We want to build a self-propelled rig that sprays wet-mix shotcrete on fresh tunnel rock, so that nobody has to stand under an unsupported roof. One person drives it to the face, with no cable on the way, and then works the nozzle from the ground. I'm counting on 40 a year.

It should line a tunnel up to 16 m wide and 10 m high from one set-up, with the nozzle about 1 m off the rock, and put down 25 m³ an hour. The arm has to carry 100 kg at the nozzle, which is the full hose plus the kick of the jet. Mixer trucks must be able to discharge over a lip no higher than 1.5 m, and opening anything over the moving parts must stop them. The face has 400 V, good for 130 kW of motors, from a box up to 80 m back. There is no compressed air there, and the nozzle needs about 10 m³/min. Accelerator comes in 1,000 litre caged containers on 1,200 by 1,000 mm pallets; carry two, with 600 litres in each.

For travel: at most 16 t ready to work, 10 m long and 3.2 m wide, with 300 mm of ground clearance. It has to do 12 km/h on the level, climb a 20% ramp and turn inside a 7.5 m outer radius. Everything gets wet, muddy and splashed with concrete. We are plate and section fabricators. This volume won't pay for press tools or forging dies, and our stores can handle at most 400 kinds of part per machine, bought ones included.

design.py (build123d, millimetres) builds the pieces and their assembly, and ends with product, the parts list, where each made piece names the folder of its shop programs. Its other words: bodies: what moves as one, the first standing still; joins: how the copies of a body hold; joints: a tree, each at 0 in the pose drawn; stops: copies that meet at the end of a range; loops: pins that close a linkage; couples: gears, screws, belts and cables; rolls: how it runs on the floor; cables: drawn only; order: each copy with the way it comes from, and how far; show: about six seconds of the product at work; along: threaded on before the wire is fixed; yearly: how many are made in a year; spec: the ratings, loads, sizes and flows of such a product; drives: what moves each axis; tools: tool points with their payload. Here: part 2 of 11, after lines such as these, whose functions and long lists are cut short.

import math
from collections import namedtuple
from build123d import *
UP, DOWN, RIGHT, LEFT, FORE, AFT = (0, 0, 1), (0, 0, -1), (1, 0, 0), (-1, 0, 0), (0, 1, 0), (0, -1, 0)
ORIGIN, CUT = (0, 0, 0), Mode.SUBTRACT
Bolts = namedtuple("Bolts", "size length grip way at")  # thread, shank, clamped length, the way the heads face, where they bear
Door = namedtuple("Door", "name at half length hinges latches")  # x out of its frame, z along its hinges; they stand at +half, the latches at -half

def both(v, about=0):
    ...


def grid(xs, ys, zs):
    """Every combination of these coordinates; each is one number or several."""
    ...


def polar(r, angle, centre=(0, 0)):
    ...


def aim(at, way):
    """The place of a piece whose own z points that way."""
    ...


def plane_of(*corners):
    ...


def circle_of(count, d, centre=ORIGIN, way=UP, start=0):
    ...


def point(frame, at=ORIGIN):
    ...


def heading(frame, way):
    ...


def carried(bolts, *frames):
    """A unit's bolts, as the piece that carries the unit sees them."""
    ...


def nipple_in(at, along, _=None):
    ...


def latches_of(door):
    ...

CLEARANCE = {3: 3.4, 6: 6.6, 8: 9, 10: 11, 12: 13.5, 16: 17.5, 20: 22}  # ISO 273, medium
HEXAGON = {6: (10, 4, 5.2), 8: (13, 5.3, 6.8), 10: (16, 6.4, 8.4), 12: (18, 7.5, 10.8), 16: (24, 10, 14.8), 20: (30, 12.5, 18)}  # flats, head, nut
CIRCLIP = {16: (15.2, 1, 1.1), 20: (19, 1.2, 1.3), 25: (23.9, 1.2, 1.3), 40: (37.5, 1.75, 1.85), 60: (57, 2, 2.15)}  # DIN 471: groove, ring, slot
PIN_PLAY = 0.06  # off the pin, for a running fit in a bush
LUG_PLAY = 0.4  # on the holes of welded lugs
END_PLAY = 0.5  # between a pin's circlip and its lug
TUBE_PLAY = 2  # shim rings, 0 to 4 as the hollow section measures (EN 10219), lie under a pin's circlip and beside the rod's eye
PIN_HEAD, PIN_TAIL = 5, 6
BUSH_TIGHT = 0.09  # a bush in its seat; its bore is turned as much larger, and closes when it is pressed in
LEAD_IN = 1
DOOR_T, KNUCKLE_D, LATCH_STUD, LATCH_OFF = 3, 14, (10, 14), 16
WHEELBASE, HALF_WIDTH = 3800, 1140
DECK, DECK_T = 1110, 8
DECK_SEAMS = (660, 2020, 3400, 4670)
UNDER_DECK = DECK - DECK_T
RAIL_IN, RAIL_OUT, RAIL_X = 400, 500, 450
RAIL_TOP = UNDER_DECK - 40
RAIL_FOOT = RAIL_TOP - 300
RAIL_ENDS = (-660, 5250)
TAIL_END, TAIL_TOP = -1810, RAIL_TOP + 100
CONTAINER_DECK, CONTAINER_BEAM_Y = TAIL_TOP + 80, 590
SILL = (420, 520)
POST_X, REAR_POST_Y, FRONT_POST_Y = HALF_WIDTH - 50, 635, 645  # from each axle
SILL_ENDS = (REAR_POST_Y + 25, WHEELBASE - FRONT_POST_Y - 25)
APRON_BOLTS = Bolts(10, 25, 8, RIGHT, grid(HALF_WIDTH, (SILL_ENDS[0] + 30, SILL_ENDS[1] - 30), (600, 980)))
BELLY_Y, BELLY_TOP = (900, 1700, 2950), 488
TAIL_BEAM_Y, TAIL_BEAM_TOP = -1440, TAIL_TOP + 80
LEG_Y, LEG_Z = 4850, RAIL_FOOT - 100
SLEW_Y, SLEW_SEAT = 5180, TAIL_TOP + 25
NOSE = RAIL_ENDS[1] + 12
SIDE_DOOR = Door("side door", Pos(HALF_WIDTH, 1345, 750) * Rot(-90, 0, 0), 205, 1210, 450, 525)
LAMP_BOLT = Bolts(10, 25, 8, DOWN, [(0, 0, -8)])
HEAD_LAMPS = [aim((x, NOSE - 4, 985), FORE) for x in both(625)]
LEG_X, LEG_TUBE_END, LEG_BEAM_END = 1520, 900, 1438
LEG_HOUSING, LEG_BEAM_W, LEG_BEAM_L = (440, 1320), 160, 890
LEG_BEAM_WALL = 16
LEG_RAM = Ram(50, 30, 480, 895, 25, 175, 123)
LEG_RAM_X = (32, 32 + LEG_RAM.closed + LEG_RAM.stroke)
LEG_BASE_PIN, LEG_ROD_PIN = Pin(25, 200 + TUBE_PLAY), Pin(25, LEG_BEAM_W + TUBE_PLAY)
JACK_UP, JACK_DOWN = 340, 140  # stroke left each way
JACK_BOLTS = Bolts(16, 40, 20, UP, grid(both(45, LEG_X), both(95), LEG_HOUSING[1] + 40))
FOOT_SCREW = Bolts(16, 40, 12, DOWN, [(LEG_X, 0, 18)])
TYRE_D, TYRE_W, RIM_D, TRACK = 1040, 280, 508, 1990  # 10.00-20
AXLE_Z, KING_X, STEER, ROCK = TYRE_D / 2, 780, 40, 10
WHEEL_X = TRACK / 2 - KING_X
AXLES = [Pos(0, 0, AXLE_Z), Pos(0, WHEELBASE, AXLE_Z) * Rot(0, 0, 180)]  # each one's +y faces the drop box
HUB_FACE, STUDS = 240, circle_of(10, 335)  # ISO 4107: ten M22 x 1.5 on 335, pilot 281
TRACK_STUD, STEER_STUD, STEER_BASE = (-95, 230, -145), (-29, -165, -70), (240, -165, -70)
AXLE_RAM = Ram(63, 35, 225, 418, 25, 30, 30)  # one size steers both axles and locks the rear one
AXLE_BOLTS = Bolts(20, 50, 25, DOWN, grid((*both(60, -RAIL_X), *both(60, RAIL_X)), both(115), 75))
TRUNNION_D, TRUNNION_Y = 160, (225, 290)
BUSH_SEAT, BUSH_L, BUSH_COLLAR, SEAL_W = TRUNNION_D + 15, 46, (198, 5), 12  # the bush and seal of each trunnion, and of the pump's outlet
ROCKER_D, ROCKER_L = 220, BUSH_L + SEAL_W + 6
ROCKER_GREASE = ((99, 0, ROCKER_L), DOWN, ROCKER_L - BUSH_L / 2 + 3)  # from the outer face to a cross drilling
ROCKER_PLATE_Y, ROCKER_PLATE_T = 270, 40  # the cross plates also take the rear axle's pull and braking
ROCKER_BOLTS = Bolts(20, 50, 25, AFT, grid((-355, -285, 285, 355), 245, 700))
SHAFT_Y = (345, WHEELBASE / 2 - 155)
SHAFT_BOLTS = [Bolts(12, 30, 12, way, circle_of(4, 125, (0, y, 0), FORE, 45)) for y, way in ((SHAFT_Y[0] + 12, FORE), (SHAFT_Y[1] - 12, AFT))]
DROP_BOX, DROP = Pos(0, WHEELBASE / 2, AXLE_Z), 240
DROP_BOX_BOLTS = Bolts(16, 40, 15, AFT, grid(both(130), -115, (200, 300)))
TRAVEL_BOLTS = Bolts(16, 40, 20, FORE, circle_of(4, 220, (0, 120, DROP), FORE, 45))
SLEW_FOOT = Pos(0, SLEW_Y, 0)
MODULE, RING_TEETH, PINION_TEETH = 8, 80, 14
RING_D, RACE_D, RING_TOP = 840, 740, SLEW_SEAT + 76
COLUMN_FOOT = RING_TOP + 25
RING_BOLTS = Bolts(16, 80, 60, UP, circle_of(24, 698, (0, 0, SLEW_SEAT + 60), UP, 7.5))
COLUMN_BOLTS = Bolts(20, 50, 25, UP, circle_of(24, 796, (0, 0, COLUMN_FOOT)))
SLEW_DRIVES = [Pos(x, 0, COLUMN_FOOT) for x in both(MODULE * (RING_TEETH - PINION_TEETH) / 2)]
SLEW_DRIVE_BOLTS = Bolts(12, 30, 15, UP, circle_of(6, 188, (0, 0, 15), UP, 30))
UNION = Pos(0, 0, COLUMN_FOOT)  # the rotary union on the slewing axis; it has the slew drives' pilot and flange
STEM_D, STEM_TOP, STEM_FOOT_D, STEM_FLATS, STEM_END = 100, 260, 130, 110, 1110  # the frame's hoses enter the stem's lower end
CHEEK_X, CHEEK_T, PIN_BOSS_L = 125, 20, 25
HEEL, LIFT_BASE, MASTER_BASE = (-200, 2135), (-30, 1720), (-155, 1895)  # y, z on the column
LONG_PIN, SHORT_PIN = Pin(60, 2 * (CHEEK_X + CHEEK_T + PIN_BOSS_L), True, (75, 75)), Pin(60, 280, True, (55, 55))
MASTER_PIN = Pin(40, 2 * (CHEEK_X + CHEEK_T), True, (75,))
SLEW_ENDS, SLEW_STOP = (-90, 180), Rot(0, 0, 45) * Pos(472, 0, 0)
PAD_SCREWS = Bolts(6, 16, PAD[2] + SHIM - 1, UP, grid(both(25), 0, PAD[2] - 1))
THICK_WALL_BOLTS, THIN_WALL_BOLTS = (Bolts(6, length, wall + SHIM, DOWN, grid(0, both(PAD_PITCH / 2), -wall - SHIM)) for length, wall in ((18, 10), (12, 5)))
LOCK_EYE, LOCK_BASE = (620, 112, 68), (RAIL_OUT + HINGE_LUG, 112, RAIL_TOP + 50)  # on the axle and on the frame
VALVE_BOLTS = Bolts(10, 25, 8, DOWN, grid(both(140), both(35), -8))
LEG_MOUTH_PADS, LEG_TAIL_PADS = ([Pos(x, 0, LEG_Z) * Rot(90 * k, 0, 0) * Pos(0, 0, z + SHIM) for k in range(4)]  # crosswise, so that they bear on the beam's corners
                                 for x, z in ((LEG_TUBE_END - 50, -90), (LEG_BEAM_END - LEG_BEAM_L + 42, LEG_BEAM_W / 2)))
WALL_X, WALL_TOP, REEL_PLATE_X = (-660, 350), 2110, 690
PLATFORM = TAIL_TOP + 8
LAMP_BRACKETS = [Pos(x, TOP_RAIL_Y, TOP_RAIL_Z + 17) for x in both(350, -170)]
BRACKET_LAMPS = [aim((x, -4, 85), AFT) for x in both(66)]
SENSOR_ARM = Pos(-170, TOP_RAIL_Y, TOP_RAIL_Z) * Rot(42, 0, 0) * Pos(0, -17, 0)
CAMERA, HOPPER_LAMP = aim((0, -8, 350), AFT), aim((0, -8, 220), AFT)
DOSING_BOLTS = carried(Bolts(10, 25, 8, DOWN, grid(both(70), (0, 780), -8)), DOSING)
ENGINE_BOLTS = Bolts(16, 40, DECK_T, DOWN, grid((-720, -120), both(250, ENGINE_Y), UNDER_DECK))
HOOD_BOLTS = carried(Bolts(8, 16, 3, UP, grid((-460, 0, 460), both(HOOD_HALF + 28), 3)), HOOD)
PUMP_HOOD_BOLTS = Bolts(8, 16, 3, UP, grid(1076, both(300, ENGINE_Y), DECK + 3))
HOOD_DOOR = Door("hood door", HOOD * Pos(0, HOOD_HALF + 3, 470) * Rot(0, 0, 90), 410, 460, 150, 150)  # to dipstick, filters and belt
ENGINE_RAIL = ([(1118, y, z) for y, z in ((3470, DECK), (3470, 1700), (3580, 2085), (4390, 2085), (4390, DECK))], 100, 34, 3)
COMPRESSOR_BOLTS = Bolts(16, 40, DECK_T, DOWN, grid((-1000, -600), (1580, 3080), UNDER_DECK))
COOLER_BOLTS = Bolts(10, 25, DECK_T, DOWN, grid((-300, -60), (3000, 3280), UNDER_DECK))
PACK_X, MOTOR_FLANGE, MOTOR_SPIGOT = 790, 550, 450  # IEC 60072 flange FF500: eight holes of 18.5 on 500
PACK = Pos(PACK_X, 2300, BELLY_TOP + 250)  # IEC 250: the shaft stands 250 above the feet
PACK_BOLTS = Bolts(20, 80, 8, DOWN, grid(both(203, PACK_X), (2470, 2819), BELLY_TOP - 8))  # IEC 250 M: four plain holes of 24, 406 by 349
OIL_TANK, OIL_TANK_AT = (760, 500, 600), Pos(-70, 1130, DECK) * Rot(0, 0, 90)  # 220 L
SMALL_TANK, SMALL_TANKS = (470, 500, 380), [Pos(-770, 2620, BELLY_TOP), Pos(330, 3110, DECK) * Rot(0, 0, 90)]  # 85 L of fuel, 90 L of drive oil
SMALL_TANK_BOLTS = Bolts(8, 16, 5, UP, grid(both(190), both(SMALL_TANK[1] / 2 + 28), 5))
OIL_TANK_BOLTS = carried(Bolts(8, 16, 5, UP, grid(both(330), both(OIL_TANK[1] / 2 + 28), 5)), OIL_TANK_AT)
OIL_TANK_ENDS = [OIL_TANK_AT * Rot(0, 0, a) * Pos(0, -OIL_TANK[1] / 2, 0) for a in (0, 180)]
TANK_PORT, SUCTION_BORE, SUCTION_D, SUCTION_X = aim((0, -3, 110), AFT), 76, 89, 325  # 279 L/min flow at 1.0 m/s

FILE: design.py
TANK_VALVES = [end * TANK_PORT * Rot(0, 0, a) for end, a in zip(OIL_TANK_ENDS, (0, 90))]  # suction, turned down; return, turned aft
VALVE_OUT = SUCTION_X - TANK_VALVES[0].position.X
RETURN_FILTER = Pos(point(TANK_VALVES[1], (0, 0, VALVE_OUT))[0], 860, DECK)
RETURN_FILTER_BOLTS = Bolts(8, 16, 8, UP, circle_of(4, 160, (0, 0, 8), UP, 45))
BATTERIES = [Pos(x, 2100, BELLY_TOP) for x in both(110, -770)]
BATTERY_BOLTS = Bolts(8, 16, 8, DOWN, grid(0, both(150), -8))
DECK_VALVES = [Pos(x, 4535, DECK) for x in both(750)]
PUMP_VALVE = Pos(-640, -1000, PLATFORM) * Rot(0, 0, 90)
BOOM_VALVE_BOLTS = carried(VALVE_BOLTS, *DECK_VALVES)
FILLERS = [OIL_TANK_AT * Pos(0, 0, OIL_TANK[2]), *[at * Pos(0, 0, SMALL_TANK[2]) for at in SMALL_TANKS]]

# ---- Cabinets and electrics
CABINET = (320, 620, 964)  # deep, wide, high
CABINETS = [Pos(x, y, DECK) * Rot(0, 0, a) for x, a in ((960, 0), (615, 180)) for y in (1025, 1685)]
EARTH_STUD = (110, 160, 4)  # a bolt of its own in each cabinet, into the deck
CABINET_BOLTS = Bolts(8, 16, 4, UP, [*grid((-70, 110), both(240), 4), EARTH_STUD])
CABINET_FACE = Pos(CABINET[0] / 2 + 6, 0, CABINET[2] / 2)
CABINET_DOORS = [Door(name, at * CABINET_FACE, 280, 904, 340, 260) for name, at in zip(("mains door", "starter door"), CABINETS)]
DOOR_BOLTS = carried(Bolts(10, 25, DOOR_T, RIGHT, grid(DOOR_T, both(CABINET_DOORS[0].half + LATCH_OFF), both(CABINET_DOORS[0].latches))), CABINET_FACE)  # for a cover, or two latches and two plugs
DOORS = [*CABINET_DOORS, HOOD_DOOR, SIDE_DOOR]
CABINET_WAY = (40, 0, 0)
LANES = [*[polar(30, 45 * k, CABINET_WAY) for k in range(8)], *[(x, -65) for x in (17, 63)]]  # where leads pass a cabinet's floor
EARTH_LANES = {k: (15 * k + 10, 84) for k in (1, 2, 3)}
DECK_WAYS = [(-250, 2700, DECK), (-780, 1440, DECK), (-720, 1250, DECK), (SUCTION_X, 1130, DECK), (-600, 1130, DECK), (150, 2250, DECK), (250, 3680, DECK)]
BOOM_WAY = (0, 4545)
GEAR_FACE = 26 - CABINET[0] / 2
SHELVES = [aim((GEAR_FACE, 0, z), RIGHT) for z in (740, 400)]
DOOR_HANDLE = aim((DOOR_T, 0, SHELVES[0].position.Z - CABINET[2] / 2), RIGHT)
SWITCH_SHAFT, SWITCH_SHAFT_END = 10, 10  # square; it ends so far outside the door
GEAR_BOLTS = Bolts(6, 12, 6, UP, grid(both(110), 0, 6))
BOARD, BOARD_HOLES = (120, 80, 1.6), grid(both(55), both(35), 0)
BOARD_AT = CABINETS[2] * SHELVES[1] * Pos(0, 0, 10)

# ---- Canopy
CAB_Y, CAB_TOP, CAB_POST = (2060, 2780), 2830, 80
CAB_MID, EAVES = sum(CAB_Y) / 2, CAB_TOP - 8 - CAB_POST
CAB_RIGHT, CAB_LEFT, CAB_KNEE, CAB_LEAN = HALF_WIDTH - 45, -20, 2300, 25
ROOF_LEFT = CAB_LEFT + (EAVES - CAB_KNEE) * math.tan(math.radians(CAB_LEAN))
HOOP_Z = 3130
LAMP_HOOP = ([(x, CAB_Y[0], z) for x, z in ((195, CAB_TOP), (195, HOOP_Z), (1085, HOOP_Z), (1085, CAB_TOP))], 50, 25, 2.5)
CAB_LAMPS = [aim((x, CAB_Y[0] + 4, HOOP_Z - 85), FORE) for x in both(315, 640)]
WORK_LAMPS = [*HEAD_LAMPS, LAMP_BRACKETS[0] * BRACKET_LAMPS[1], LAMP_BRACKETS[1] * BRACKET_LAMPS[0], SENSOR_ARM * HOPPER_LAMP, *CAB_LAMPS]
BEACON = Pos(865, CAB_Y[0] - 45, HOOP_Z + 20.5)
BEACON_CAGE = ([(-95, 0, 0), (-75, 0, 290), (75, 0, 290), (95, 0, 0)], 25, 10)
SEAT_BOLTS = Bolts(8, 16, 8, UP, grid((620, 920), both(170, CAB_MID), DECK + 8))
DASH = Pos(230, CAB_MID, 1850) * Rot(0, 35, 0)
ORBITAL_BOLTS = Bolts(10, 25, 4, DOWN, grid(0, both(62), -4))
DASH_SIDE = 225
DISPLAY_BOLTS = Bolts(6, 12, 4, DOWN, grid(both(40), DASH_SIDE, -4))
PEDAL_PITCH = 140
PEDALS, PEDAL_SLOPE = [Pos(270, y, DECK) for y in both(PEDAL_PITCH / 2, CAB_MID + 50)], 35  # brake, travel
PEDAL_BOLTS, BRAKE_VALVE_D = Bolts(8, 16, 8, UP, grid(0, both(52), 8)), 70
BRAKE_BLOCK = Pos(250, 2690, UNDER_DECK)
BRAKE_BLOCK_BOLTS = Bolts(10, 25, DECK_T, UP, grid(both(90), 0, DECK_T))
CAB_SKINS, CAB_WAIST = (CAB_RIGHT + 18, CAB_LEFT - 18), 1580
CAB_HATCHES = [Pos(x, CAB_MID, CAB_WAIST - 230) * Rot(0, 0, a) * aim(ORIGIN, RIGHT) for x, a in zip(CAB_SKINS, (0, 180))]
SPLICE_Z = 2180
SPLICE_BOLTS = Bolts(10, 25, 0, RIGHT, grid(CAB_POST / 2, 0, (*both(85, SPLICE_Z), *both(35, SPLICE_Z))))
REMOTE, REMOTE_DROP = Pos(ENGINE_RAIL[0][2][0], 3880, ENGINE_RAIL[0][2][2]), 55  # it hangs under the engine rail
REMOTE_PANEL = Pos(-55, 0, -290)


# ---- Sketch planes and features
def plan(z):
    """Sketch in x, y; it extrudes upward."""
    return Plane.XY.offset(z)


def side(x):
    """Sketch in y, z; it extrudes to the right."""
    return Plane.YZ.offset(x)


def across(y):
    """Sketch in x, z; it extrudes aft."""
    return Plane.XZ.offset(-y)


def outline(plane, *corners):
    """A closed sketch through corners (u, v) or (u, v, radius)."""
    with BuildSketch(plane) as sketch:
        Polygon(*[c[:2] for c in corners], align=None)
        for u, v, radius in (c for c in corners if len(c) == 3 and c[2]):
            fillet(sketch.vertices().sort_by_distance((u, v, 0))[0], radius)
    return sketch.sketch


def panel(plane, us, vs, radius=0):
    return outline(plane, (us[0], vs[0], radius), (us[1], vs[0], radius), (us[1], vs[1], radius), (us[0], vs[1], radius))


def block(xs, ys, zs, radius=0, mode=Mode.ADD):
    extrude(panel(plan(zs[0]), xs, ys, radius), amount=zs[1] - zs[0], mode=mode)


def boss(at, way, d, length, mode=Mode.ADD):
    with Locations(Plane(at, z_dir=way)):
        Cylinder(d / 2, length, align=(Align.CENTER, Align.CENTER, Align.MIN), mode=mode)


def holes(places, way, d, depth):
    with Locations(*[Plane(at, z_dir=way) for at in places]):
        Cylinder(d / 2, depth, align=(Align.CENTER, Align.CENTER, Align.MIN), mode=CUT)


def slots(plane, places, length, width, depth):
    with BuildSketch(plane) as sketch:
        with Locations(*places):
            SlotOverall(length, width)
    extrude(sketch.sketch, amount=depth, mode=CUT)


def clear(*patterns):
    for bolts in patterns:
        holes(bolts.at, -Vector(bolts.way), CLEARANCE[bolts.size], bolts.grip)


def tapped(*patterns):
    for bolts in patterns:
        down = -Vector(bolts.way)
        holes([Vector(at) + down * bolts.grip for at in bolts.at], down, bolts.size, bolts.length - bolts.grip + bolts.size)


def grease_way(at, along, depth):
    """A drilling whose mouth is tapped for an M10 nipple."""
    turned((0, -2), (10, -2), (10, 10), (8.5, 10), (8.5, depth), (0, depth + 2.5), at=at, way=along, mode=CUT)


def hollow_section(axis, xs, ys, zs, wall):
    """A cold-formed rectangular tube that fills this box."""
    plane, us, vs, ends = {"X": (side(xs[0]), ys, zs, xs), "Y": (across(ys[1]), xs, zs, ys), "Z": (plan(zs[0]), xs, ys, zs)}[axis]
    extrude(panel(plane, us, vs, 2 * wall), amount=ends[1] - ends[0])
    extrude(panel(plane, (us[0] + wall, us[1] - wall), (vs[0] + wall, vs[1] - wall), wall), amount=ends[1] - ends[0], mode=CUT)


def tube(at, way, d, wall, length):
    boss(at, way, d, length)
    boss(at, way, d - 2 * wall, length, CUT)


def turned(*profile, at=ORIGIN, way=UP, mode=Mode.ADD):
    """A body of revolution through corners (diameter, height) or (diameter, height, radius)."""
    revolve(outline(Plane(aim(at, way) * Plane.XZ.location), *[(c[0] / 2, *c[1:]) for c in profile]), Axis(at, way), mode=mode)


def folded(plane, t, *corners, bend=1.5):
    """The section of a folded sheet. One face runs through the corners and the metal lies to its left; bend: inner radius in thicknesses."""
    ways = [(Vector(b) - Vector(a)).normalized() for a, b in zip(corners, corners[1:])]
    near, far = [], []
    for at, a, b in zip(corners, ways[:1] + ways, ways + ways[-1:]):
        turn, back = a.cross(b).Z, Vector(at) + Vector(UP).cross(a + b) * (t / (1 + a.dot(b)))
        near.append((*at, turn and t * (bend + (turn > 0))))
        far.append((back.X, back.Y, turn and t * (bend + (turn < 0))))
    return outline(plane, *near, *far[::-1])


def facet(*corners):
    """A flat sketch through corners in space; it extrudes to the side from which they run anticlockwise."""
    plane = plane_of(*corners)
    return outline(plane, *[tuple(plane.to_local_coords(Vector(p)))[:2] for p in corners])


def bent(corners, radius, d, wall=0):
    """A tube or rod along straights that meet in bends of one radius."""
    corners = [Vector(p) for p in corners]
    with BuildLine() as path:
        last = corners[0]
        for a, b, c in zip(corners, corners[1:], corners[2:]):
            come, go = (b - a).normalized(), (c - b).normalized()
            back = radius * math.tan(math.radians(come.get_angle(go)) / 2)
            Line(last, b - come * back)
            TangentArc(b - come * back, last := b + go * back, tangent=come)
        Line(last, corners[-1])
    with BuildSketch(Plane(corners[0], z_dir=corners[1] - corners[0])) as section:
        Circle(d / 2)
        if wall:
            Circle(d / 2 - wall, mode=Mode.SUBTRACT)
    sweep(section.sketch, path.wire())


def hexagon(flats, height):
    extrude(outline(Plane.XY, *[polar(flats / math.sqrt(3), 60 * k) for k in range(6)]), amount=height)


def hex_bolt(size, length):
    hexagon(*HEXAGON[size][:2])
    turned((0, 0), (size, 0), (size, 0.6 - length), (size - 1.2, -length), (0, -length))


def lock_nut(size):
    flats, _, height = HEXAGON[size]
    hexagon(flats, height)
    turned((0, height), (0.94 * flats, height), (0.8 * flats, height + 0.3 * size), (0, height + 0.3 * size))
    boss(ORIGIN, UP, size, 2 * size, CUT)


def pin_drillings(pin):
    """Mouth, way and depth of the grease way from each end of a pin, and the height of its cross hole."""
    end = pin.grip + END_PLAY + PIN_TAIL
    return [((0, 0, mouth), way, abs(z - mouth) + 3, z) for mouth, way, feed in zip((-PIN_HEAD, end), (UP, DOWN), pin.feeds) for z in [feed if way == UP else pin.grip - feed]]


def pin_flat(pin):
    return -pin.d / 2 - 2


def headed_pin(pin):
    """The head bears on z = 0; the groove is to DIN 471."""
    d, head, (groove, _, slot) = pin.d - PIN_PLAY, pin.d + (20 if pin.keyed else 8), CIRCLIP[pin.d]
    seat = pin.grip + END_PLAY
    end = seat + PIN_TAIL
    turned((0, -PIN_HEAD), (head - 2, -PIN_HEAD), (head, 1 - PIN_HEAD), (head, 0), (d, 0), (d, seat), (groove, seat), (groove, seat + slot), (d, seat + slot),
           (d, end - LEAD_IN), (d - 2 * LEAD_IN, end), (0, end))
    if pin.keyed:
        block(both(head), (-head, pin_flat(pin)), (-PIN_HEAD, 0), mode=CUT)
    for *drilling, z in pin_drillings(pin):
        grease_way(*drilling)
        boss((0, 0, z), RIGHT, 5, d, CUT)


def nipples_on(pin):
    return [nipple_in(at, way) for at, way, *_ in pin_drillings(pin)]


def circlip(d):
    groove, thick, _ = CIRCLIP[d]
    wide = 1.2 + 0.08 * d
    boss((0, 0.2 * wide, 0), UP, groove + 1.6 * wide, thick)
    block(both(1.4 * wide), (-groove / 2 - 1.2 * wide, 0), (0, thick), 0.5)  # lugs for the pliers
    boss(ORIGIN, UP, groove, thick, CUT)
    block(both(wide / 2), (-d, 0), (0, thick), mode=CUT)


def clip_on(pin):
    return Pos(0, 0, pin.grip + END_PLAY)


def shims_on(pin, wall=0):
    """Under the circlip; with the section's wall, also inside it on both sides."""
    return [Pos(0, 0, z) for z in (pin.grip - TUBE_PLAY, *[wall, pin.grip - 2 * TUBE_PLAY - wall] * (wall > 0))]


def sleeve(bore, d, length):
    """A turned ring with a lead-in at each edge."""
    c = LEAD_IN
    turned((bore + 2 * c, 0), (d - 2 * c, 0), (d, c), (d, length - c), (d - 2 * c, length), (bore + 2 * c, length), (bore, length - c), (bore, c))


def flanged_bush(bore, seat, length, flange, flange_t):
    """The flange bears on z = 0; the shank is pressed into its seat."""
    bore, d, c = bore + BUSH_TIGHT, seat + BUSH_TIGHT, LEAD_IN
    turned((bore + 2 * c, -flange_t), (flange, -flange_t), (flange, 0), (d, 0), (d, length - c), (d - c, length), (bore + 2 * c, length),
           (bore, length - c), (bore, c - flange_t))


def journal(at, way, d, length, mode=Mode.ADD):
    """The shaft of a bought unit with its thrust collar, or (cut) the room for it in the case."""
    gap = 0.05 * (mode == CUT)
    turned((0, -gap), (d + 12 + gap, -gap), (d + 12 + gap, 12 + gap), (d + gap, 12 + gap), (d + gap, length), (0, length), at=at, way=way, mode=mode)


def ram_lengths(ram):
    """From a pin to its shoulder, from the base pin to the bore's floor, and the lengths of piston and gland."""
    base, piston, gland = ram.inside or (0.3 * ram.bore, 0.5 * ram.bore, 0.8 * ram.bore)
    return ram.pin + 4, ram.pin + 4 + base, piston, gland


def ram_port(ram):
    """y and z where the hoses enter the load-holding valve."""
    return ram_lengths(ram)[1] + 0.7 * ram.bore, 0.58 * ram.bore + 9


def ram_barrel(ram):
    """The base pin lies along x, and the rod leaves toward +y."""
    neck, floor, piston, gland = ram_lengths(ram)
    d, front, room = 1.16 * ram.bore, ram.closed - neck - 10, floor + piston + ram.stroke
    front = min(front, room + gland)
    turned((0, neck), (d - 6, neck), (d, neck + 3), (d, front - 3), (d - 6, front), (ram.rod + 0.1, front), (ram.rod + 0.1, room),
           (ram.bore, room), (ram.bore, floor), (0, floor), way=FORE)
    block(both(0.3 * ram.bore + 1), (floor, floor + (0.7 if ram.holds else 0.3) * ram.bore), (0.51 * ram.bore, d / 2 + 16))  # load-holding valve, or plain ports
    block(both(min(ram.base_eye, 0.8 * ram.bore) / 2), (0, neck), both(0.7 * ram.pin))
    boss((-ram.base_eye / 2, 0, 0), RIGHT, 1.8 * ram.pin, ram.base_eye)
    boss((-ram.base_eye / 2, 0, 0), RIGHT, ram.pin + 0.1, ram.base_eye, CUT)


def ram_rod(ram):
    neck, floor, piston, _ = ram_lengths(ram)
    boss((0, floor, 0), FORE, ram.bore - 0.1, piston)
    boss((0, floor, 0), FORE, ram.rod, ram.closed - neck - floor)
    block(both(min(ram.rod_eye, ram.rod - 4) / 2), (ram.closed - neck, ram.closed), both(0.5 * ram.pin))
    boss((-ram.rod_eye / 2, ram.closed, 0), RIGHT, 1.8 * ram.pin, ram.rod_eye)
    boss((-ram.rod_eye / 2, ram.closed, 0), RIGHT, ram.pin + 0.1, ram.rod_eye, CUT)


def gear(plane, module, teeth, tip, root, thinner):
    """Involute teeth of 20 degrees, the first on +x; tip and root in modules from the pitch circle."""
    pitch = module * teeth / 2
    base = pitch * math.cos(math.radians(20))
    unrolled = lambda r: math.tan(math.acos(base / r)) - math.acos(base / r)
    half = lambda r: math.degrees((math.pi * module / 2 - thinner) / (2 * pitch) + unrolled(pitch) - unrolled(r))
    low, high = pitch - root * module, pitch + tip * module
    radii = (max(low, base), pitch, high)
    rise, fall = ([polar(r, way * half(r)) for r in radii] for way in (-1, 1))
    feet = [polar(low, a) for a in (-half(radii[0]), half(radii[0]), 360 / teeth - half(radii[0]))]
    with BuildLine(mode=Mode.PRIVATE) as tooth:
        ThreePointArc(*rise)
        Line(rise[2], fall[2])
        ThreePointArc(*fall)
        Line(*feet[1:])
        if low < base:
            Line(feet[0], rise[0])
            Line(feet[1], fall[0])
    with BuildSketch(plane) as sketch:
        make_face([edge.rotate(Axis.Z, 360 * k / teeth) for k in range(teeth) for edge in tooth.edges()])
    return sketch.sketch


# ---- Frame
def make_frame_rail():
    with BuildPart() as part:
        hollow_section("Y", both(50), RAIL_ENDS, (RAIL_FOOT, RAIL_TOP), 10)
    return part.part


def make_cross_member():
    """Two more lie flat under the slew base."""
    with BuildPart() as part:
        hollow_section("X", both(RAIL_IN), both(50), (RAIL_TOP - 180, RAIL_TOP - 30), 6)
    return part.part


def make_deck_bearer():
    with BuildPart() as part:
        hollow_section("X", both(HALF_WIDTH - 60), both(40), (RAIL_TOP, UNDER_DECK), 4)
    return part.part


def make_deck_edge():
    with BuildPart() as part:
        hollow_section("Y", both(30), (DECK_SEAMS[0], DECK_SEAMS[3]), (RAIL_TOP, UNDER_DECK), 3)
    return part.part


def make_tail_rail():
    """Also the two sills."""
    with BuildPart() as part:
        hollow_section("Y", both(50), (TAIL_END, DECK_SEAMS[0]), (RAIL_TOP, TAIL_TOP), 6)
    return part.part


def make_container_beam():
    with BuildPart() as part:
        hollow_section("X", both(HALF_WIDTH), both(70), (TAIL_TOP, CONTAINER_DECK), 5)
    return part.part


def make_rear_post():
    """A fifth lies under the platform's edge."""
    with BuildPart() as part:
        hollow_section("Z", both(50), both(25), (SILL[0], TAIL_TOP), 3)
    return part.part


def make_front_post():
    with BuildPart() as part:
        hollow_section("Z", both(50), both(25), (SILL[0], RAIL_TOP), 3)
    return part.part


def make_arch_gusset():
    with BuildPart() as part:
        extrude(outline(side(-4), (0, -340), (0, 0), (-200, 0), (-200, -10), (-10, -340)), amount=8)
    return part.part


def make_belly_hanger():
    """A seventh stays the outlet elbow."""
    with BuildPart() as part:
        hollow_section("Z", both(30), both(30), (BELLY_TOP - 8, RAIL_FOOT), 4)
    return part.part


def make_power_pack_tray():
    with BuildPart() as part:
        block((RAIL_OUT + 20, POST_X - 55), (1640, 3060), (BELLY_TOP - 8, BELLY_TOP), 10)
        block(both(130, PACK_X), both(40, PACK.position.Y), (BELLY_TOP - 8, BELLY_TOP), 15, CUT)  # the motor's flange dips through it
        clear(PACK_BOLTS)
    return part.part


def make_service_tray():
    with BuildPart() as part:
        block((70 - POST_X, -RAIL_OUT - 20), (840, 3010), (BELLY_TOP - 8, BELLY_TOP), 10)
        clear(DOSING_BOLTS, carried(BATTERY_BOLTS, *BATTERIES))
        tapped(carried(SMALL_TANK_BOLTS, SMALL_TANKS[0]))
    return part.part


def make_side_apron():
    with BuildPart() as part:
        extrude(panel(side(HALF_WIDTH - 8), (SILL_ENDS[0] + 2, SILL_ENDS[1] - 2), (SILL[1] + 2, RAIL_TOP - 2), 5), amount=8)
        for ys, zs in (((790, 1900), (570, 930)), ((1990, 2390), (545, 980)), ((2790, 3060), (545, 730)), ((2790, 3060), (770, 1010))):
            extrude(panel(side(HALF_WIDTH - 8), ys, zs, 12), amount=8, mode=CUT)  # door, pump window and two footholds
        extrude(outline(side(HALF_WIDTH - 8), (2490, 890, 8), (2490, 670, 108), (2710, 670, 108), (2710, 890, 108)), amount=8, mode=CUT)
        clear(APRON_BOLTS)
        latch_holes(SIDE_DOOR, Pos())
    return part.part


def make_apron_tab():
    """A welded nut plate: also behind hatches and latches, under the hold-down bars, and between the pallets."""
    with BuildPart() as part:
        block(both(30), both(30), (-20, -8))
        boss(ORIGIN, DOWN, APRON_BOLTS.size, 20, CUT)
    return part.part


def make_side_step():
    with BuildPart() as part:
        extrude(folded(plan(SILL[0] + 10), 6, (-HALF_WIDTH, 1700), (-1300, 1700), (-1300, 880), (-HALF_WIDTH - 4.3, 720)), amount=50)
    return part.part


def make_side_door():
    with BuildPart() as part:
        door_leaf(SIDE_DOOR)
    return part.part


def make_hinge_post():
    with BuildPart() as part:
        r = KNUCKLE_D / 2
        turned((0, -40), (KNUCKLE_D, -40), (KNUCKLE_D, 0), (8, 0), (8, 22), (6, 24), (0, 24))
        block((-r - 1, 25), (DOOR_T - r - 1, 5), (-40, 0))  # its foot, and the stop that the open door meets
    return part.part


def make_hinge_socket():
    with BuildPart() as part:
        boss((0, 0, 0.1), UP, KNUCKLE_D, 40)
        block((DOOR_T - KNUCKLE_D / 2 - 1, 0), (-35, 0), (0.1, 40.1))
        boss(ORIGIN, UP, 8.1, 26, CUT)
    return part.part


def make_latch_stud():
    with BuildPart() as part:
        d, length = LATCH_STUD
        hexagon(22, DOOR_T)
        turned((0, -length), (d, -length), (d, 12), (18, 12), (18, 15), (0, 15))
        extrude(outline(plan(12), (0, 0), (12, 0), (8, 8), (0, 12)), amount=3)  # the lever's stop
    return part.part


def make_latch_lever():
    with BuildPart() as part:
        foot = DOOR_T + 0.05
        turned((0, foot), (30, foot), (30, 20, 2), (0, 20))
        extrude(outline(side(0), (10, foot), (10, 10), (-14, 10), (-14, foot + 4), (-2, foot)), amount=36)  # the nose's ramp draws the door in against its seal
        block((0, 200), both(12), (10, 16), 6)
        turned((0, 0), (LATCH_STUD[0] + 0.1, 0), (LATCH_STUD[0] + 0.1, 12), (18.1, 12), (18.1, 15.1), (0, 15.1), mode=CUT)
        extrude(outline(plan(12), (0, -12.5), (12.5, -12.5, 12), (12.5, 12.5, 12), (0, 12.5)), amount=3.1, mode=CUT)
    return part.part


def door_leaf(door):
    extrude(panel(side(0), both(door.half), both(door.length / 2), 10), amount=DOOR_T)


def latch_holes(door, frame, d=LATCH_STUD[0]):
    """In the piece that stands at frame."""
    for at in latches_of(door):
        boss(point(frame.inverse() * at), heading(frame.inverse() * at, DOWN), d, LATCH_STUD[1], CUT)


def make_rear_deck():
    with BuildPart() as part:
        block(both(HALF_WIDTH), DECK_SEAMS[:2], (UNDER_DECK, DECK))
        tapped(carried(CABINET_BOLTS, *CABINETS), OIL_TANK_BOLTS)
        clear(COMPRESSOR_BOLTS)
        for x, y, _ in (point(at, CABINET_WAY) for at in CABINETS):
            block(both(50, x), both(95, y), (UNDER_DECK, DECK), 40, CUT)
        holes(DECK_WAYS, DOWN, 100, DECK_T)
        tapped(carried(RETURN_FILTER_BOLTS, RETURN_FILTER))
    return part.part


def make_middle_deck():
    with BuildPart() as part:
        block(both(HALF_WIDTH), DECK_SEAMS[1:3], (UNDER_DECK, DECK))
        tapped(SEAT_BOLTS, carried(SMALL_TANK_BOLTS, SMALL_TANKS[1]), carried(PEDAL_BOLTS, *PEDALS))
        clear(COMPRESSOR_BOLTS, COOLER_BOLTS, carried(BRAKE_BLOCK_BOLTS, BRAKE_BLOCK))
        boss(point(PEDALS[0]), DOWN, BRAKE_VALVE_D + 2, DECK_T, CUT)
        holes(DECK_WAYS, DOWN, 100, DECK_T)
    return part.part


def make_front_deck():
    with BuildPart() as part:
        block(both(HALF_WIDTH), DECK_SEAMS[2:], (UNDER_DECK, DECK))
        clear(ENGINE_BOLTS, BOOM_VALVE_BOLTS)
        tapped(HOOD_BOLTS, PUMP_HOOD_BOLTS)
        slots(plan(UNDER_DECK), [BOOM_WAY], 240, 90, DECK_T)
        holes(DECK_WAYS, DOWN, 100, DECK_T)
    return part.part


def make_tail_beam():
    with BuildPart() as part:
        hollow_section("X", (-HALF_WIDTH, REEL_PLATE_X), both(70), (TAIL_TOP, TAIL_BEAM_TOP), 5)
    return part.part


def make_slew_riser():
    with BuildPart() as part:
        hollow_section("Y", both(50), (DECK_SEAMS[3] + 30, SLEW_Y + 420), (RAIL_TOP, TAIL_TOP), 10)
    return part.part


def make_slew_base():
    with BuildPart() as part:
        block(both(RAIL_OUT - 30), both(425, SLEW_Y), (TAIL_TOP, SLEW_SEAT), 30)
        extrude(panel(plan(TAIL_TOP), both(STEM_FLATS / 2 + 1), both(150, SLEW_Y), 40), amount=25, mode=CUT)  # it keeps the rotary union's stem from turning, and lets it float
        tapped(carried(RING_BOLTS, SLEW_FOOT))
    return part.part


def make_nose_plate():
    with BuildPart() as part:
        extrude(outline(across(NOSE - 4), (-RAIL_OUT - 10, RAIL_FOOT - 10), (RAIL_OUT + 10, RAIL_FOOT - 10), (750, 890), (750, RAIL_TOP), (-750, RAIL_TOP), (-750, 890)), amount=8)
        clear(carried(LAMP_BOLT, *HEAD_LAMPS))
    return part.part


def make_head_lamp_guard():
    with BuildPart() as part:
        extrude(folded(plan(905), 4, (-105, NOSE - 4), (-105, NOSE + 150), (105, NOSE + 150), (105, NOSE - 4)), amount=155)
        for z in (925, 967, 1009):
            extrude(panel(across(NOSE + 154), both(75), (z, z + 32), 5), amount=4, mode=CUT)
    return part.part


def make_towing_lug():
    with BuildPart() as part:
        extrude(outline(side(-10), (LEG_Y + 100, RAIL_FOOT), (LEG_Y + 100, 540, 10), (5090, 540, 40), (5220, RAIL_FOOT)), amount=20)
        boss((-10, 5040, 610), RIGHT, 55, 20, CUT)
    return part.part


# ---- Legs
def make_leg_tube():
    with BuildPart() as part:
        hollow_section("X", both(LEG_TUBE_END), both(100), both(100, LEG_Z), 10)
        holes(grid(both(LEG_RAM_X[0]), -100, LEG_Z), FORE, LEG_RAM.pin + 0.25, 200)
        holes([(way * 10, way * 40, RAIL_FOOT) for way in (-1, 1)], DOWN, 50, 10)  # hose ways
        clear(*[carried(THICK_WALL_BOLTS, Rot(0, 0, a) * at) for a in (0, 180) for at in LEG_MOUTH_PADS])
    return part.part


def make_leg_tube_collar():
    with BuildPart() as part:
        extrude(panel(side(0), both(135), both(145, LEG_Z), 20), amount=20)
        extrude(panel(side(0), both(100.2), both(100.2, LEG_Z), 20), amount=20, mode=CUT)
    return part.part


def make_leg_beam():
    with BuildPart() as part:
        hollow_section("X", (LEG_BEAM_END - LEG_BEAM_L, LEG_BEAM_END), both(LEG_BEAM_W / 2), both(LEG_BEAM_W / 2, LEG_Z), LEG_BEAM_WALL)
        boss((LEG_RAM_X[1], -LEG_BEAM_W / 2, LEG_Z), FORE, LEG_RAM.pin + 0.25, LEG_BEAM_W, CUT)
        tapped(*[carried(PAD_SCREWS._replace(length=PAD_SCREWS.grip + LEG_BEAM_WALL), at) for at in LEG_TAIL_PADS])
    return part.part


def make_leg_plate():
    with BuildPart() as part:
        extrude(outline(side(LEG_BEAM_END), (-105, LEG_Z - 110, 10), (105, LEG_Z - 110, 10), (105, LEG_Z + 130), (45, 1290, 10), (-45, 1290, 10), (-105, LEG_Z + 130)), amount=12)
    return part.part


def make_leg_housing():
    with BuildPart() as part:
        hollow_section("Z", both(70, LEG_X), both(70), LEG_HOUSING, 6)
    return part.part


def make_leg_cap():
    """At both ends of the housing."""
    with BuildPart() as part:
        block(both(80, LEG_X), both(120), (LEG_HOUSING[1], LEG_HOUSING[1] + 20), 15)
        boss((LEG_X, 0, LEG_HOUSING[1]), UP, 111, 20, CUT)
        tapped(JACK_BOLTS)
    return part.part


def make_leg_slide_barrel():
    with BuildPart() as part:
        ram_barrel(LEG_RAM)
    return part.part


def make_leg_slide_rod():
    with BuildPart() as part:
        ram_rod(LEG_RAM)
    return part.part


def make_leg_base_pin():
    with BuildPart() as part:
        headed_pin(LEG_BASE_PIN)
    return part.part


def make_circlip_16():
    with BuildPart() as part:
        circlip(16)
    return part.part


def make_circlip_25():
    with BuildPart() as part:
        circlip(25)
    return part.part


def make_shim_ring_25():
    with BuildPart() as part:
        tube(ORIGIN, UP, 35, 4.95, TUBE_PLAY)
    return part.part


def make_circlip_40():
    with BuildPart() as part:
        circlip(40)
    return part.part


def make_shim_ring_40():
    with BuildPart() as part:
        tube(ORIGIN, UP, 50, 4.95, TUBE_PLAY)
    return part.part


def make_circlip_60():
    with BuildPart() as part:
        circlip(60)
    return part.part


def make_leg_rod_pin():
    """A third holds the lance's cylinder in the beam."""
    with BuildPart() as part:
        headed_pin(LEG_ROD_PIN)
    return part.part

def make_jack_barrel():
    with BuildPart() as part:
        top, floor = LEG_HOUSING[1] + 20, 700 - JACK_DOWN
        turned((0, top), (110, top), (110, 390), (75.1, 390), (75.1, floor), (90, floor), (90, 750 + JACK_UP), (0, 750 + JACK_UP), at=(LEG_X, 0, 0))
        block(both(75, LEG_X), both(115), (top, top + 20), 15)
        block(both(45, LEG_X), both(45), (top + 20, top + 110), 5)  # check valve
        clear(JACK_BOLTS)
    return part.part


def make_jack_rod():
    with BuildPart() as part:
        turned((0, 30), (75, 30), (75, 700), (89.9, 700), (89.9, 750), (0, 750), at=(LEG_X, 0, 0))
        tapped(FOOT_SCREW)
    return part.part


def make_foot():
    with BuildPart() as part:
        turned((38, 0), (176, 0), (180, 2), (180, 14), (90, 30), (17.5, 30), (17.5, 18), (38, 18))
    return part.part


# ---- Axles, wheels and drive line
def make_axle_housing():
    with BuildPart() as part:
        extrude(panel(side(-640), both(75), both(75), 25), amount=1280)
        turned((0, -150), (200, -150), (360, -70, 40), (360, 70, 40), (200, 150), (0, 150), way=RIGHT)  # differential
        turned((0, -TRUNNION_Y[1]), (TRUNNION_D - 0.1, -TRUNNION_Y[1]), (TRUNNION_D - 0.1, -TRUNNION_Y[0]), (200, -TRUNNION_Y[0]), (200, TRUNNION_Y[0]),
               (TRUNNION_D - 0.1, TRUNNION_Y[0]), (TRUNNION_D - 0.1, TRUNNION_Y[1]), (0, TRUNNION_Y[1]), way=FORE)
        for way in (-1, 1):
            block(both(90, way * RAIL_X), both(145), (75, 100), 10)  # mounting pad
            block(both(20, way * 620), (-55, 30), both(170))
            for z in (-170, 130):  # king pin ears
                extrude(outline(plan(z), (way * 640, -70), (way * (KING_X + 50), -45, 40), (way * (KING_X + 50), 45, 40), (way * 640, 70)), amount=40)
            boss((way * KING_X, 0, -170), UP, 50, 340, CUT)
            x, y, z = way * LOCK_EYE[0], *LOCK_EYE[1:]  # the lock cylinder's fork and pin
            block(both(20, x), (50, y + 35), (z - 68, z + 22))
            block(both(20, x), both(15.2, y), (z - 30, z + 22), mode=CUT)
            boss((x, y - 20, z), FORE, AXLE_RAM.pin, 40)
        block(both(25, STEER_BASE[0]), (-195, -60), (-110, -85.2))
        block(both(25, STEER_BASE[0]), (-100, -60), (-110, -40))
        ball_stud(STEER_BASE, UP)
        turned((0, -640), (50.1, -640), (50.1, -70.1), (262, -70.1), (262, -39.9), (50.1, -39.9), (50.1, 640), (0, 640), way=RIGHT, mode=CUT)
        journal((0, 80, 0), FORE, 67, 210, CUT)
        clear(AXLE_BOLTS)
    return part.part


def ball_stud(at, way):
    """A steering joint's stud, for an eye 30 wide."""
    turned((0, -35), (40, -35), (40, -15.2), (25, -15.2), (25, 15.2), (36, 15.2), (36, 22), (0, 22), at=at, way=way)


def knuckle(way):
    """way: 1 for the knuckle at the axle's +x end."""
    turned((0, -170), (49.9, -170), (49.9, -129.8), (140, -129.8), (140, 129.8), (49.9, 129.8), (49.9, 170), (0, 170))
    turned((0, 40), (200, 40), (250, 70), (250, 130), (120, 130), (120, 230), (140, 230), (140, 250), (0, 250), way=(way, 0, 0))
    extrude(outline(plan(-129.8), (way * 35, 0), (way * (TRACK_STUD[0] + 18), TRACK_STUD[1] + 28, 20), (way * (TRACK_STUD[0] - 42), TRACK_STUD[1] + 28, 20), (-way * 35, 0)), amount=25)
    ball_stud((way * TRACK_STUD[0], *TRACK_STUD[1:]), DOWN)
    extrude(outline(plan(-45), (way * 45, -45), (way * 45, 45), (-way * 10, 45), (-way * 80, 105), (-way * 80, -105), (-way * 10, -45)), amount=90, mode=CUT)
    boss(ORIGIN, (way, 0, 0), 52, 250, CUT)


def make_axle_knuckle():
    with BuildPart() as part:
        knuckle(-1)
    return part.part


def make_axle_steering_knuckle():
    with BuildPart() as part:
        knuckle(1)
        x, y, _ = STEER_STUD
        extrude(outline(plan(-129.8), (-35, 0), (x - 30, y - 28, 20), (x + 30, y - 28, 20), (35, 0)), amount=25)
        ball_stud(STEER_STUD, UP)
    return part.part


def make_axle_hub():
    with BuildPart() as part:
        turned((0, 25), (50, 25), (50, 250.1), (140.1, 250.1), (140.1, 229.9), (120.1, 229.9), (120.1, 131), (300, 131), (300, HUB_FACE - 25), (385, HUB_FACE - 25),
               (385, HUB_FACE), (280.8, HUB_FACE), (280.8, 320), (250, 335), (0, 335))
        Sphere(40.3, rotation=(0, 90, 0), mode=CUT)
        for x, y, _ in STUDS:
            boss((x, y, HUB_FACE), UP, 22, 45)
    return part.part


def make_axle_half_shafts():
    with BuildPart() as part:
        turned((0, -KING_X), (50, -KING_X), (50, -70), (260, -70), (260, -40), (50, -40), (50, KING_X), (0, KING_X), way=RIGHT)  # with the crown wheel
        with Locations(*grid(both(KING_X), 0, 0)):
            Sphere(40, rotation=(0, 90, 0))  # constant-velocity joints
    return part.part


def make_axle_pinion():
    with BuildPart() as part:
        journal((0, 80, 0), FORE, 67, SHAFT_Y[0] - 80)
        boss((0, SHAFT_Y[0], 0), AFT, 155, 16)
        tapped(SHAFT_BOLTS[0])
    return part.part


def make_axle_track_rod():
    with BuildPart() as part:
        x, y, z = KING_X + TRACK_STUD[0], *TRACK_STUD[1:]
        boss((-x, y, z), RIGHT, 28, 2 * x)
        for at in grid(both(x), y, z - 15):
            tube(at, UP, 50.1, 12.5, 30)
    return part.part


def make_axle_cylinder_barrel():
    with BuildPart() as part:
        ram_barrel(AXLE_RAM)
    return part.part


def make_axle_cylinder_rod():
    with BuildPart() as part:
        ram_rod(AXLE_RAM)
    return part.part


def make_axle_pedestal():
    """Two more, inside the rails, stop the rear axle's rocking, and one the slew."""
    with BuildPart() as part:
        hollow_section("Z", both(40), both(80), (AXLE_Z + 125, RAIL_FOOT), 10)
    return part.part


def make_axle_seat():
    with BuildPart() as part:
        block(both(83, RAIL_X), both(150), (100, 125), 15)
        tapped(AXLE_BOLTS)
    return part.part


def make_rocker_cross_plate():
    with BuildPart() as part:
        back = across(ROCKER_PLATE_Y + ROCKER_PLATE_T)
        extrude(panel(back, both(RAIL_IN), (650, RAIL_TOP - 20)), amount=ROCKER_PLATE_T)
        extrude(panel(back, both(240), (715, 990), 30), amount=ROCKER_PLATE_T, mode=CUT)  # the pump's drive cylinders pass here
        tapped(ROCKER_BOLTS)
    return part.part


def make_rocker_bracket():
    with BuildPart() as part:
        extrude(outline(across(ROCKER_PLATE_Y), (-390, 735, 10), (-390, 660, 10), (0, AXLE_Z - 175, 135), (390, 660, 10), (390, 735, 10), (250, 735), (230, 705), (-230, 705), (-250, 735)), amount=25)
        boss((0, ROCKER_PLATE_Y, AXLE_Z), AFT, ROCKER_D + 0.4, 25, CUT)
        clear(ROCKER_BOLTS)
    return part.part


def make_rocker_boss():
    """The seal is shut in between its lip and the bush; grease leaves over the bush's thrust face, and keeps slurry out of it."""
    with BuildPart() as part:
        lip, floor, c = TRUNNION_D + 2, BUSH_L + SEAL_W, LEAD_IN
        turned((BUSH_SEAT + 2 * c, 0), (ROCKER_D - 2 * c, 0), (ROCKER_D, c), (ROCKER_D, ROCKER_L - c), (ROCKER_D - 2 * c, ROCKER_L), (lip, ROCKER_L), (lip, floor), (BUSH_SEAT, floor), (BUSH_SEAT, c))
        grease_way(*ROCKER_GREASE)
        boss((0, 0, BUSH_L / 2), RIGHT, 5, ROCKER_D, CUT)  # to the groove round the bush; its mouth lies under the bracket, between the two welds
    return part.part


def make_rocker_bush():
    """A third carries the S-tube's journal in the outlet housing."""
    with BuildPart() as part:
        flanged_bush(TRUNNION_D, BUSH_SEAT, BUSH_L, *BUSH_COLLAR)
        near, far = both(4, BUSH_L / 2)
        turned((BUSH_SEAT - 4, near), (BUSH_SEAT + 4, near), (BUSH_SEAT + 4, far), (BUSH_SEAT - 4, far), mode=CUT)  # grease runs round this groove to four holes
        for k in range(4):
            boss((0, 0, BUSH_L / 2), (*polar(1, 45 + 90 * k), 0), 5, 90, CUT)
    return part.part


def make_wheel_rim():
    with BuildPart() as part:
        a, b = both(100, WHEEL_X)
        turned((281, HUB_FACE), (400, HUB_FACE), (RIM_D - 16, HUB_FACE - 40), (RIM_D - 16, a - 10), (RIM_D + 70, a - 10), (RIM_D + 70, a), (RIM_D, a), (RIM_D, b),
               (RIM_D + 70, b), (RIM_D + 70, b + 10), (RIM_D - 16, b + 10), (RIM_D - 16, HUB_FACE - 24), (408, HUB_FACE + 12), (281, HUB_FACE + 12))
        holes(STUDS, UP, 26, HUB_FACE + 12)
    return part.part


def make_tyre():
    with BuildPart() as part:
        (a, b), (near, far) = both(100, WHEEL_X), both(TYRE_W / 2, WHEEL_X)
        turned((RIM_D, a), (RIM_D + 72, a), (740, near, 120), (TYRE_D, near + 12, 45), (TYRE_D, far - 12, 45), (740, far, 120), (RIM_D + 72, b), (RIM_D, b))
        for z, start in ((near + 55, 3.75), (far - 55, 11.25)):  # tread
            with Locations((0, 0, z)), PolarLocations(TYRE_D / 2, 24, start):
                Box(50, 42, 140, mode=CUT)
    return part.part


def make_wheel_nut():
    with BuildPart() as part:
        hexagon(32, 27)
        boss(ORIGIN, UP, 45, 6)
        boss(ORIGIN, UP, 22, 27, CUT)
    return part.part


def make_drop_box_plate():
    with BuildPart() as part:
        extrude(outline(across(-100), (-RAIL_IN, 510), (-RAIL_IN, 215), (-200, 150), (200, 150), (RAIL_IN, 215), (RAIL_IN, 510)), amount=15)
        slots(across(-100), grid(both(280), 305, 0), 190, 120, 15)  # hose ways
        clear(DROP_BOX_BOLTS)
    return part.part


def make_drop_box_case():
    with BuildPart() as part:
        extrude(panel(across(100), both(175), (-175, 350), 70), amount=200)
        turned((0, -100), (60.1, -100), (60.1, -30.1), (322, -30.1), (322, 30.1), (60.1, 30.1), (60.1, 100), (0, 100), way=FORE, mode=CUT)
        turned((0, -30.1), (162, -30.1), (162, 30.1), (60.1, 30.1), (60.1, 100), (0, 100), at=(0, 0, DROP), way=FORE, mode=CUT)
        tapped(DROP_BOX_BOLTS, TRAVEL_BOLTS)
    return part.part


def make_drop_box_output():
    with BuildPart() as part:
        turned((0, -155), (155, -155), (155, -139), (60, -139), (60, -30), (319, -30), (319, 30), (60, 30), (60, 139), (155, 139), (155, 155), (0, 155), way=FORE)
        tapped(*[carried(SHAFT_BOLTS[1], DROP_BOX.inverse() * axle) for axle in AXLES])
    return part.part


def make_drop_box_input():
    with BuildPart() as part:
        turned((0, -30), (160, -30), (160, 30), (60, 30), (60, 98), (0, 98), at=(0, 0, DROP), way=FORE)
        extrude(panel(across(98), both(16.05), both(16.05, DROP)), amount=50, mode=CUT)
    return part.part


def make_travel_motor():
    with BuildPart() as part:
        boss((0, 100, DROP), FORE, 260, 20)
        extrude(panel(across(400), both(62), both(85, DROP), 30), amount=280)
        block(both(90), (330, 420), both(70, DROP), 10)  # port plate
        journal((0, 250, DROP), AFT, 45, 150, CUT)
        clear(TRAVEL_BOLTS)
    return part.part


def make_travel_motor_shaft():
    with BuildPart() as part:
        journal((0, 250, DROP), AFT, 45, 150)
        extrude(panel(across(100), both(16), both(16, DROP)), amount=48)
    return part.part


def make_propeller_shaft():
    with BuildPart() as part:
        a, b = SHAFT_Y
        turned((0, a), (155, a), (155, a + 12), (70, a + 12), (70, a + 50), (92, a + 60), (92, a + 130), (76, a + 150), (76, b - 150), (92, b - 130), (92, b - 60),
               (70, b - 50), (70, b - 12), (155, b - 12), (155, b), (0, b), way=FORE)
        clear(*SHAFT_BOLTS)
    return part.part


# ---- Column
def make_slewing_ring_inner():
    with BuildPart() as part:
        turned((0, SLEW_SEAT), (RACE_D, SLEW_SEAT), (RACE_D, SLEW_SEAT + 28), (RACE_D + 20, SLEW_SEAT + 28), (RACE_D + 20, SLEW_SEAT + 48), (RACE_D, SLEW_SEAT + 48),
               (RACE_D, SLEW_SEAT + 60), (0, SLEW_SEAT + 60))
        extrude(gear(plan(SLEW_SEAT), MODULE, RING_TEETH, 1.25, 0.7, -0.4), amount=60, mode=CUT)
        clear(RING_BOLTS)
    return part.part


def make_slewing_ring_outer():
    with BuildPart() as part:
        race = RACE_D + 0.1
        turned((race, SLEW_SEAT + 10), (RING_D, SLEW_SEAT + 10), (RING_D, RING_TOP), (race, RING_TOP), (race, SLEW_SEAT + 48.05), (race + 20, SLEW_SEAT + 48.05),
               (race + 20, SLEW_SEAT + 27.95), (race, SLEW_SEAT + 27.95))
        tapped(COLUMN_BOLTS)
    return part.part


def make_column_base():
    with BuildPart() as part:
        boss((0, 0, RING_TOP), UP, RING_D, 25)
        for end, way in zip(SLEW_ENDS, (1, -1)):  # a dog for each end of the slew
            extrude(outline(Plane(Rot(0, 0, -end) * SLEW_STOP).offset(RING_TOP), (-80, way * 80), (10, way * 80, 5), (0, way * 130, 15), (-130, way * 200)), amount=25)
        holes([(0, 0, COLUMN_FOOT), *map(point, SLEW_DRIVES)], DOWN, 140.5, 25)  # the pilots of the rotary union and the drives
        clear(COLUMN_BOLTS)
        tapped(carried(SLEW_DRIVE_BOLTS, *SLEW_DRIVES, UNION))
    return part.part


def make_column_cheek():
    with BuildPart() as part:
        extrude(outline(side(0), (-335, COLUMN_FOOT), (345, COLUMN_FOOT), (345, COLUMN_FOOT + 40), (-135, HEEL[1] + 100, 90), (-305, HEEL[1] + 100, 90)), amount=CHEEK_T)
        holes([(0, *HEEL), (0, *LIFT_BASE)], RIGHT, LONG_PIN.d + 1, CHEEK_T)
        boss((0, *MASTER_BASE), RIGHT, MASTER_PIN.d + LUG_PLAY, CHEEK_T, CUT)
    return part.part
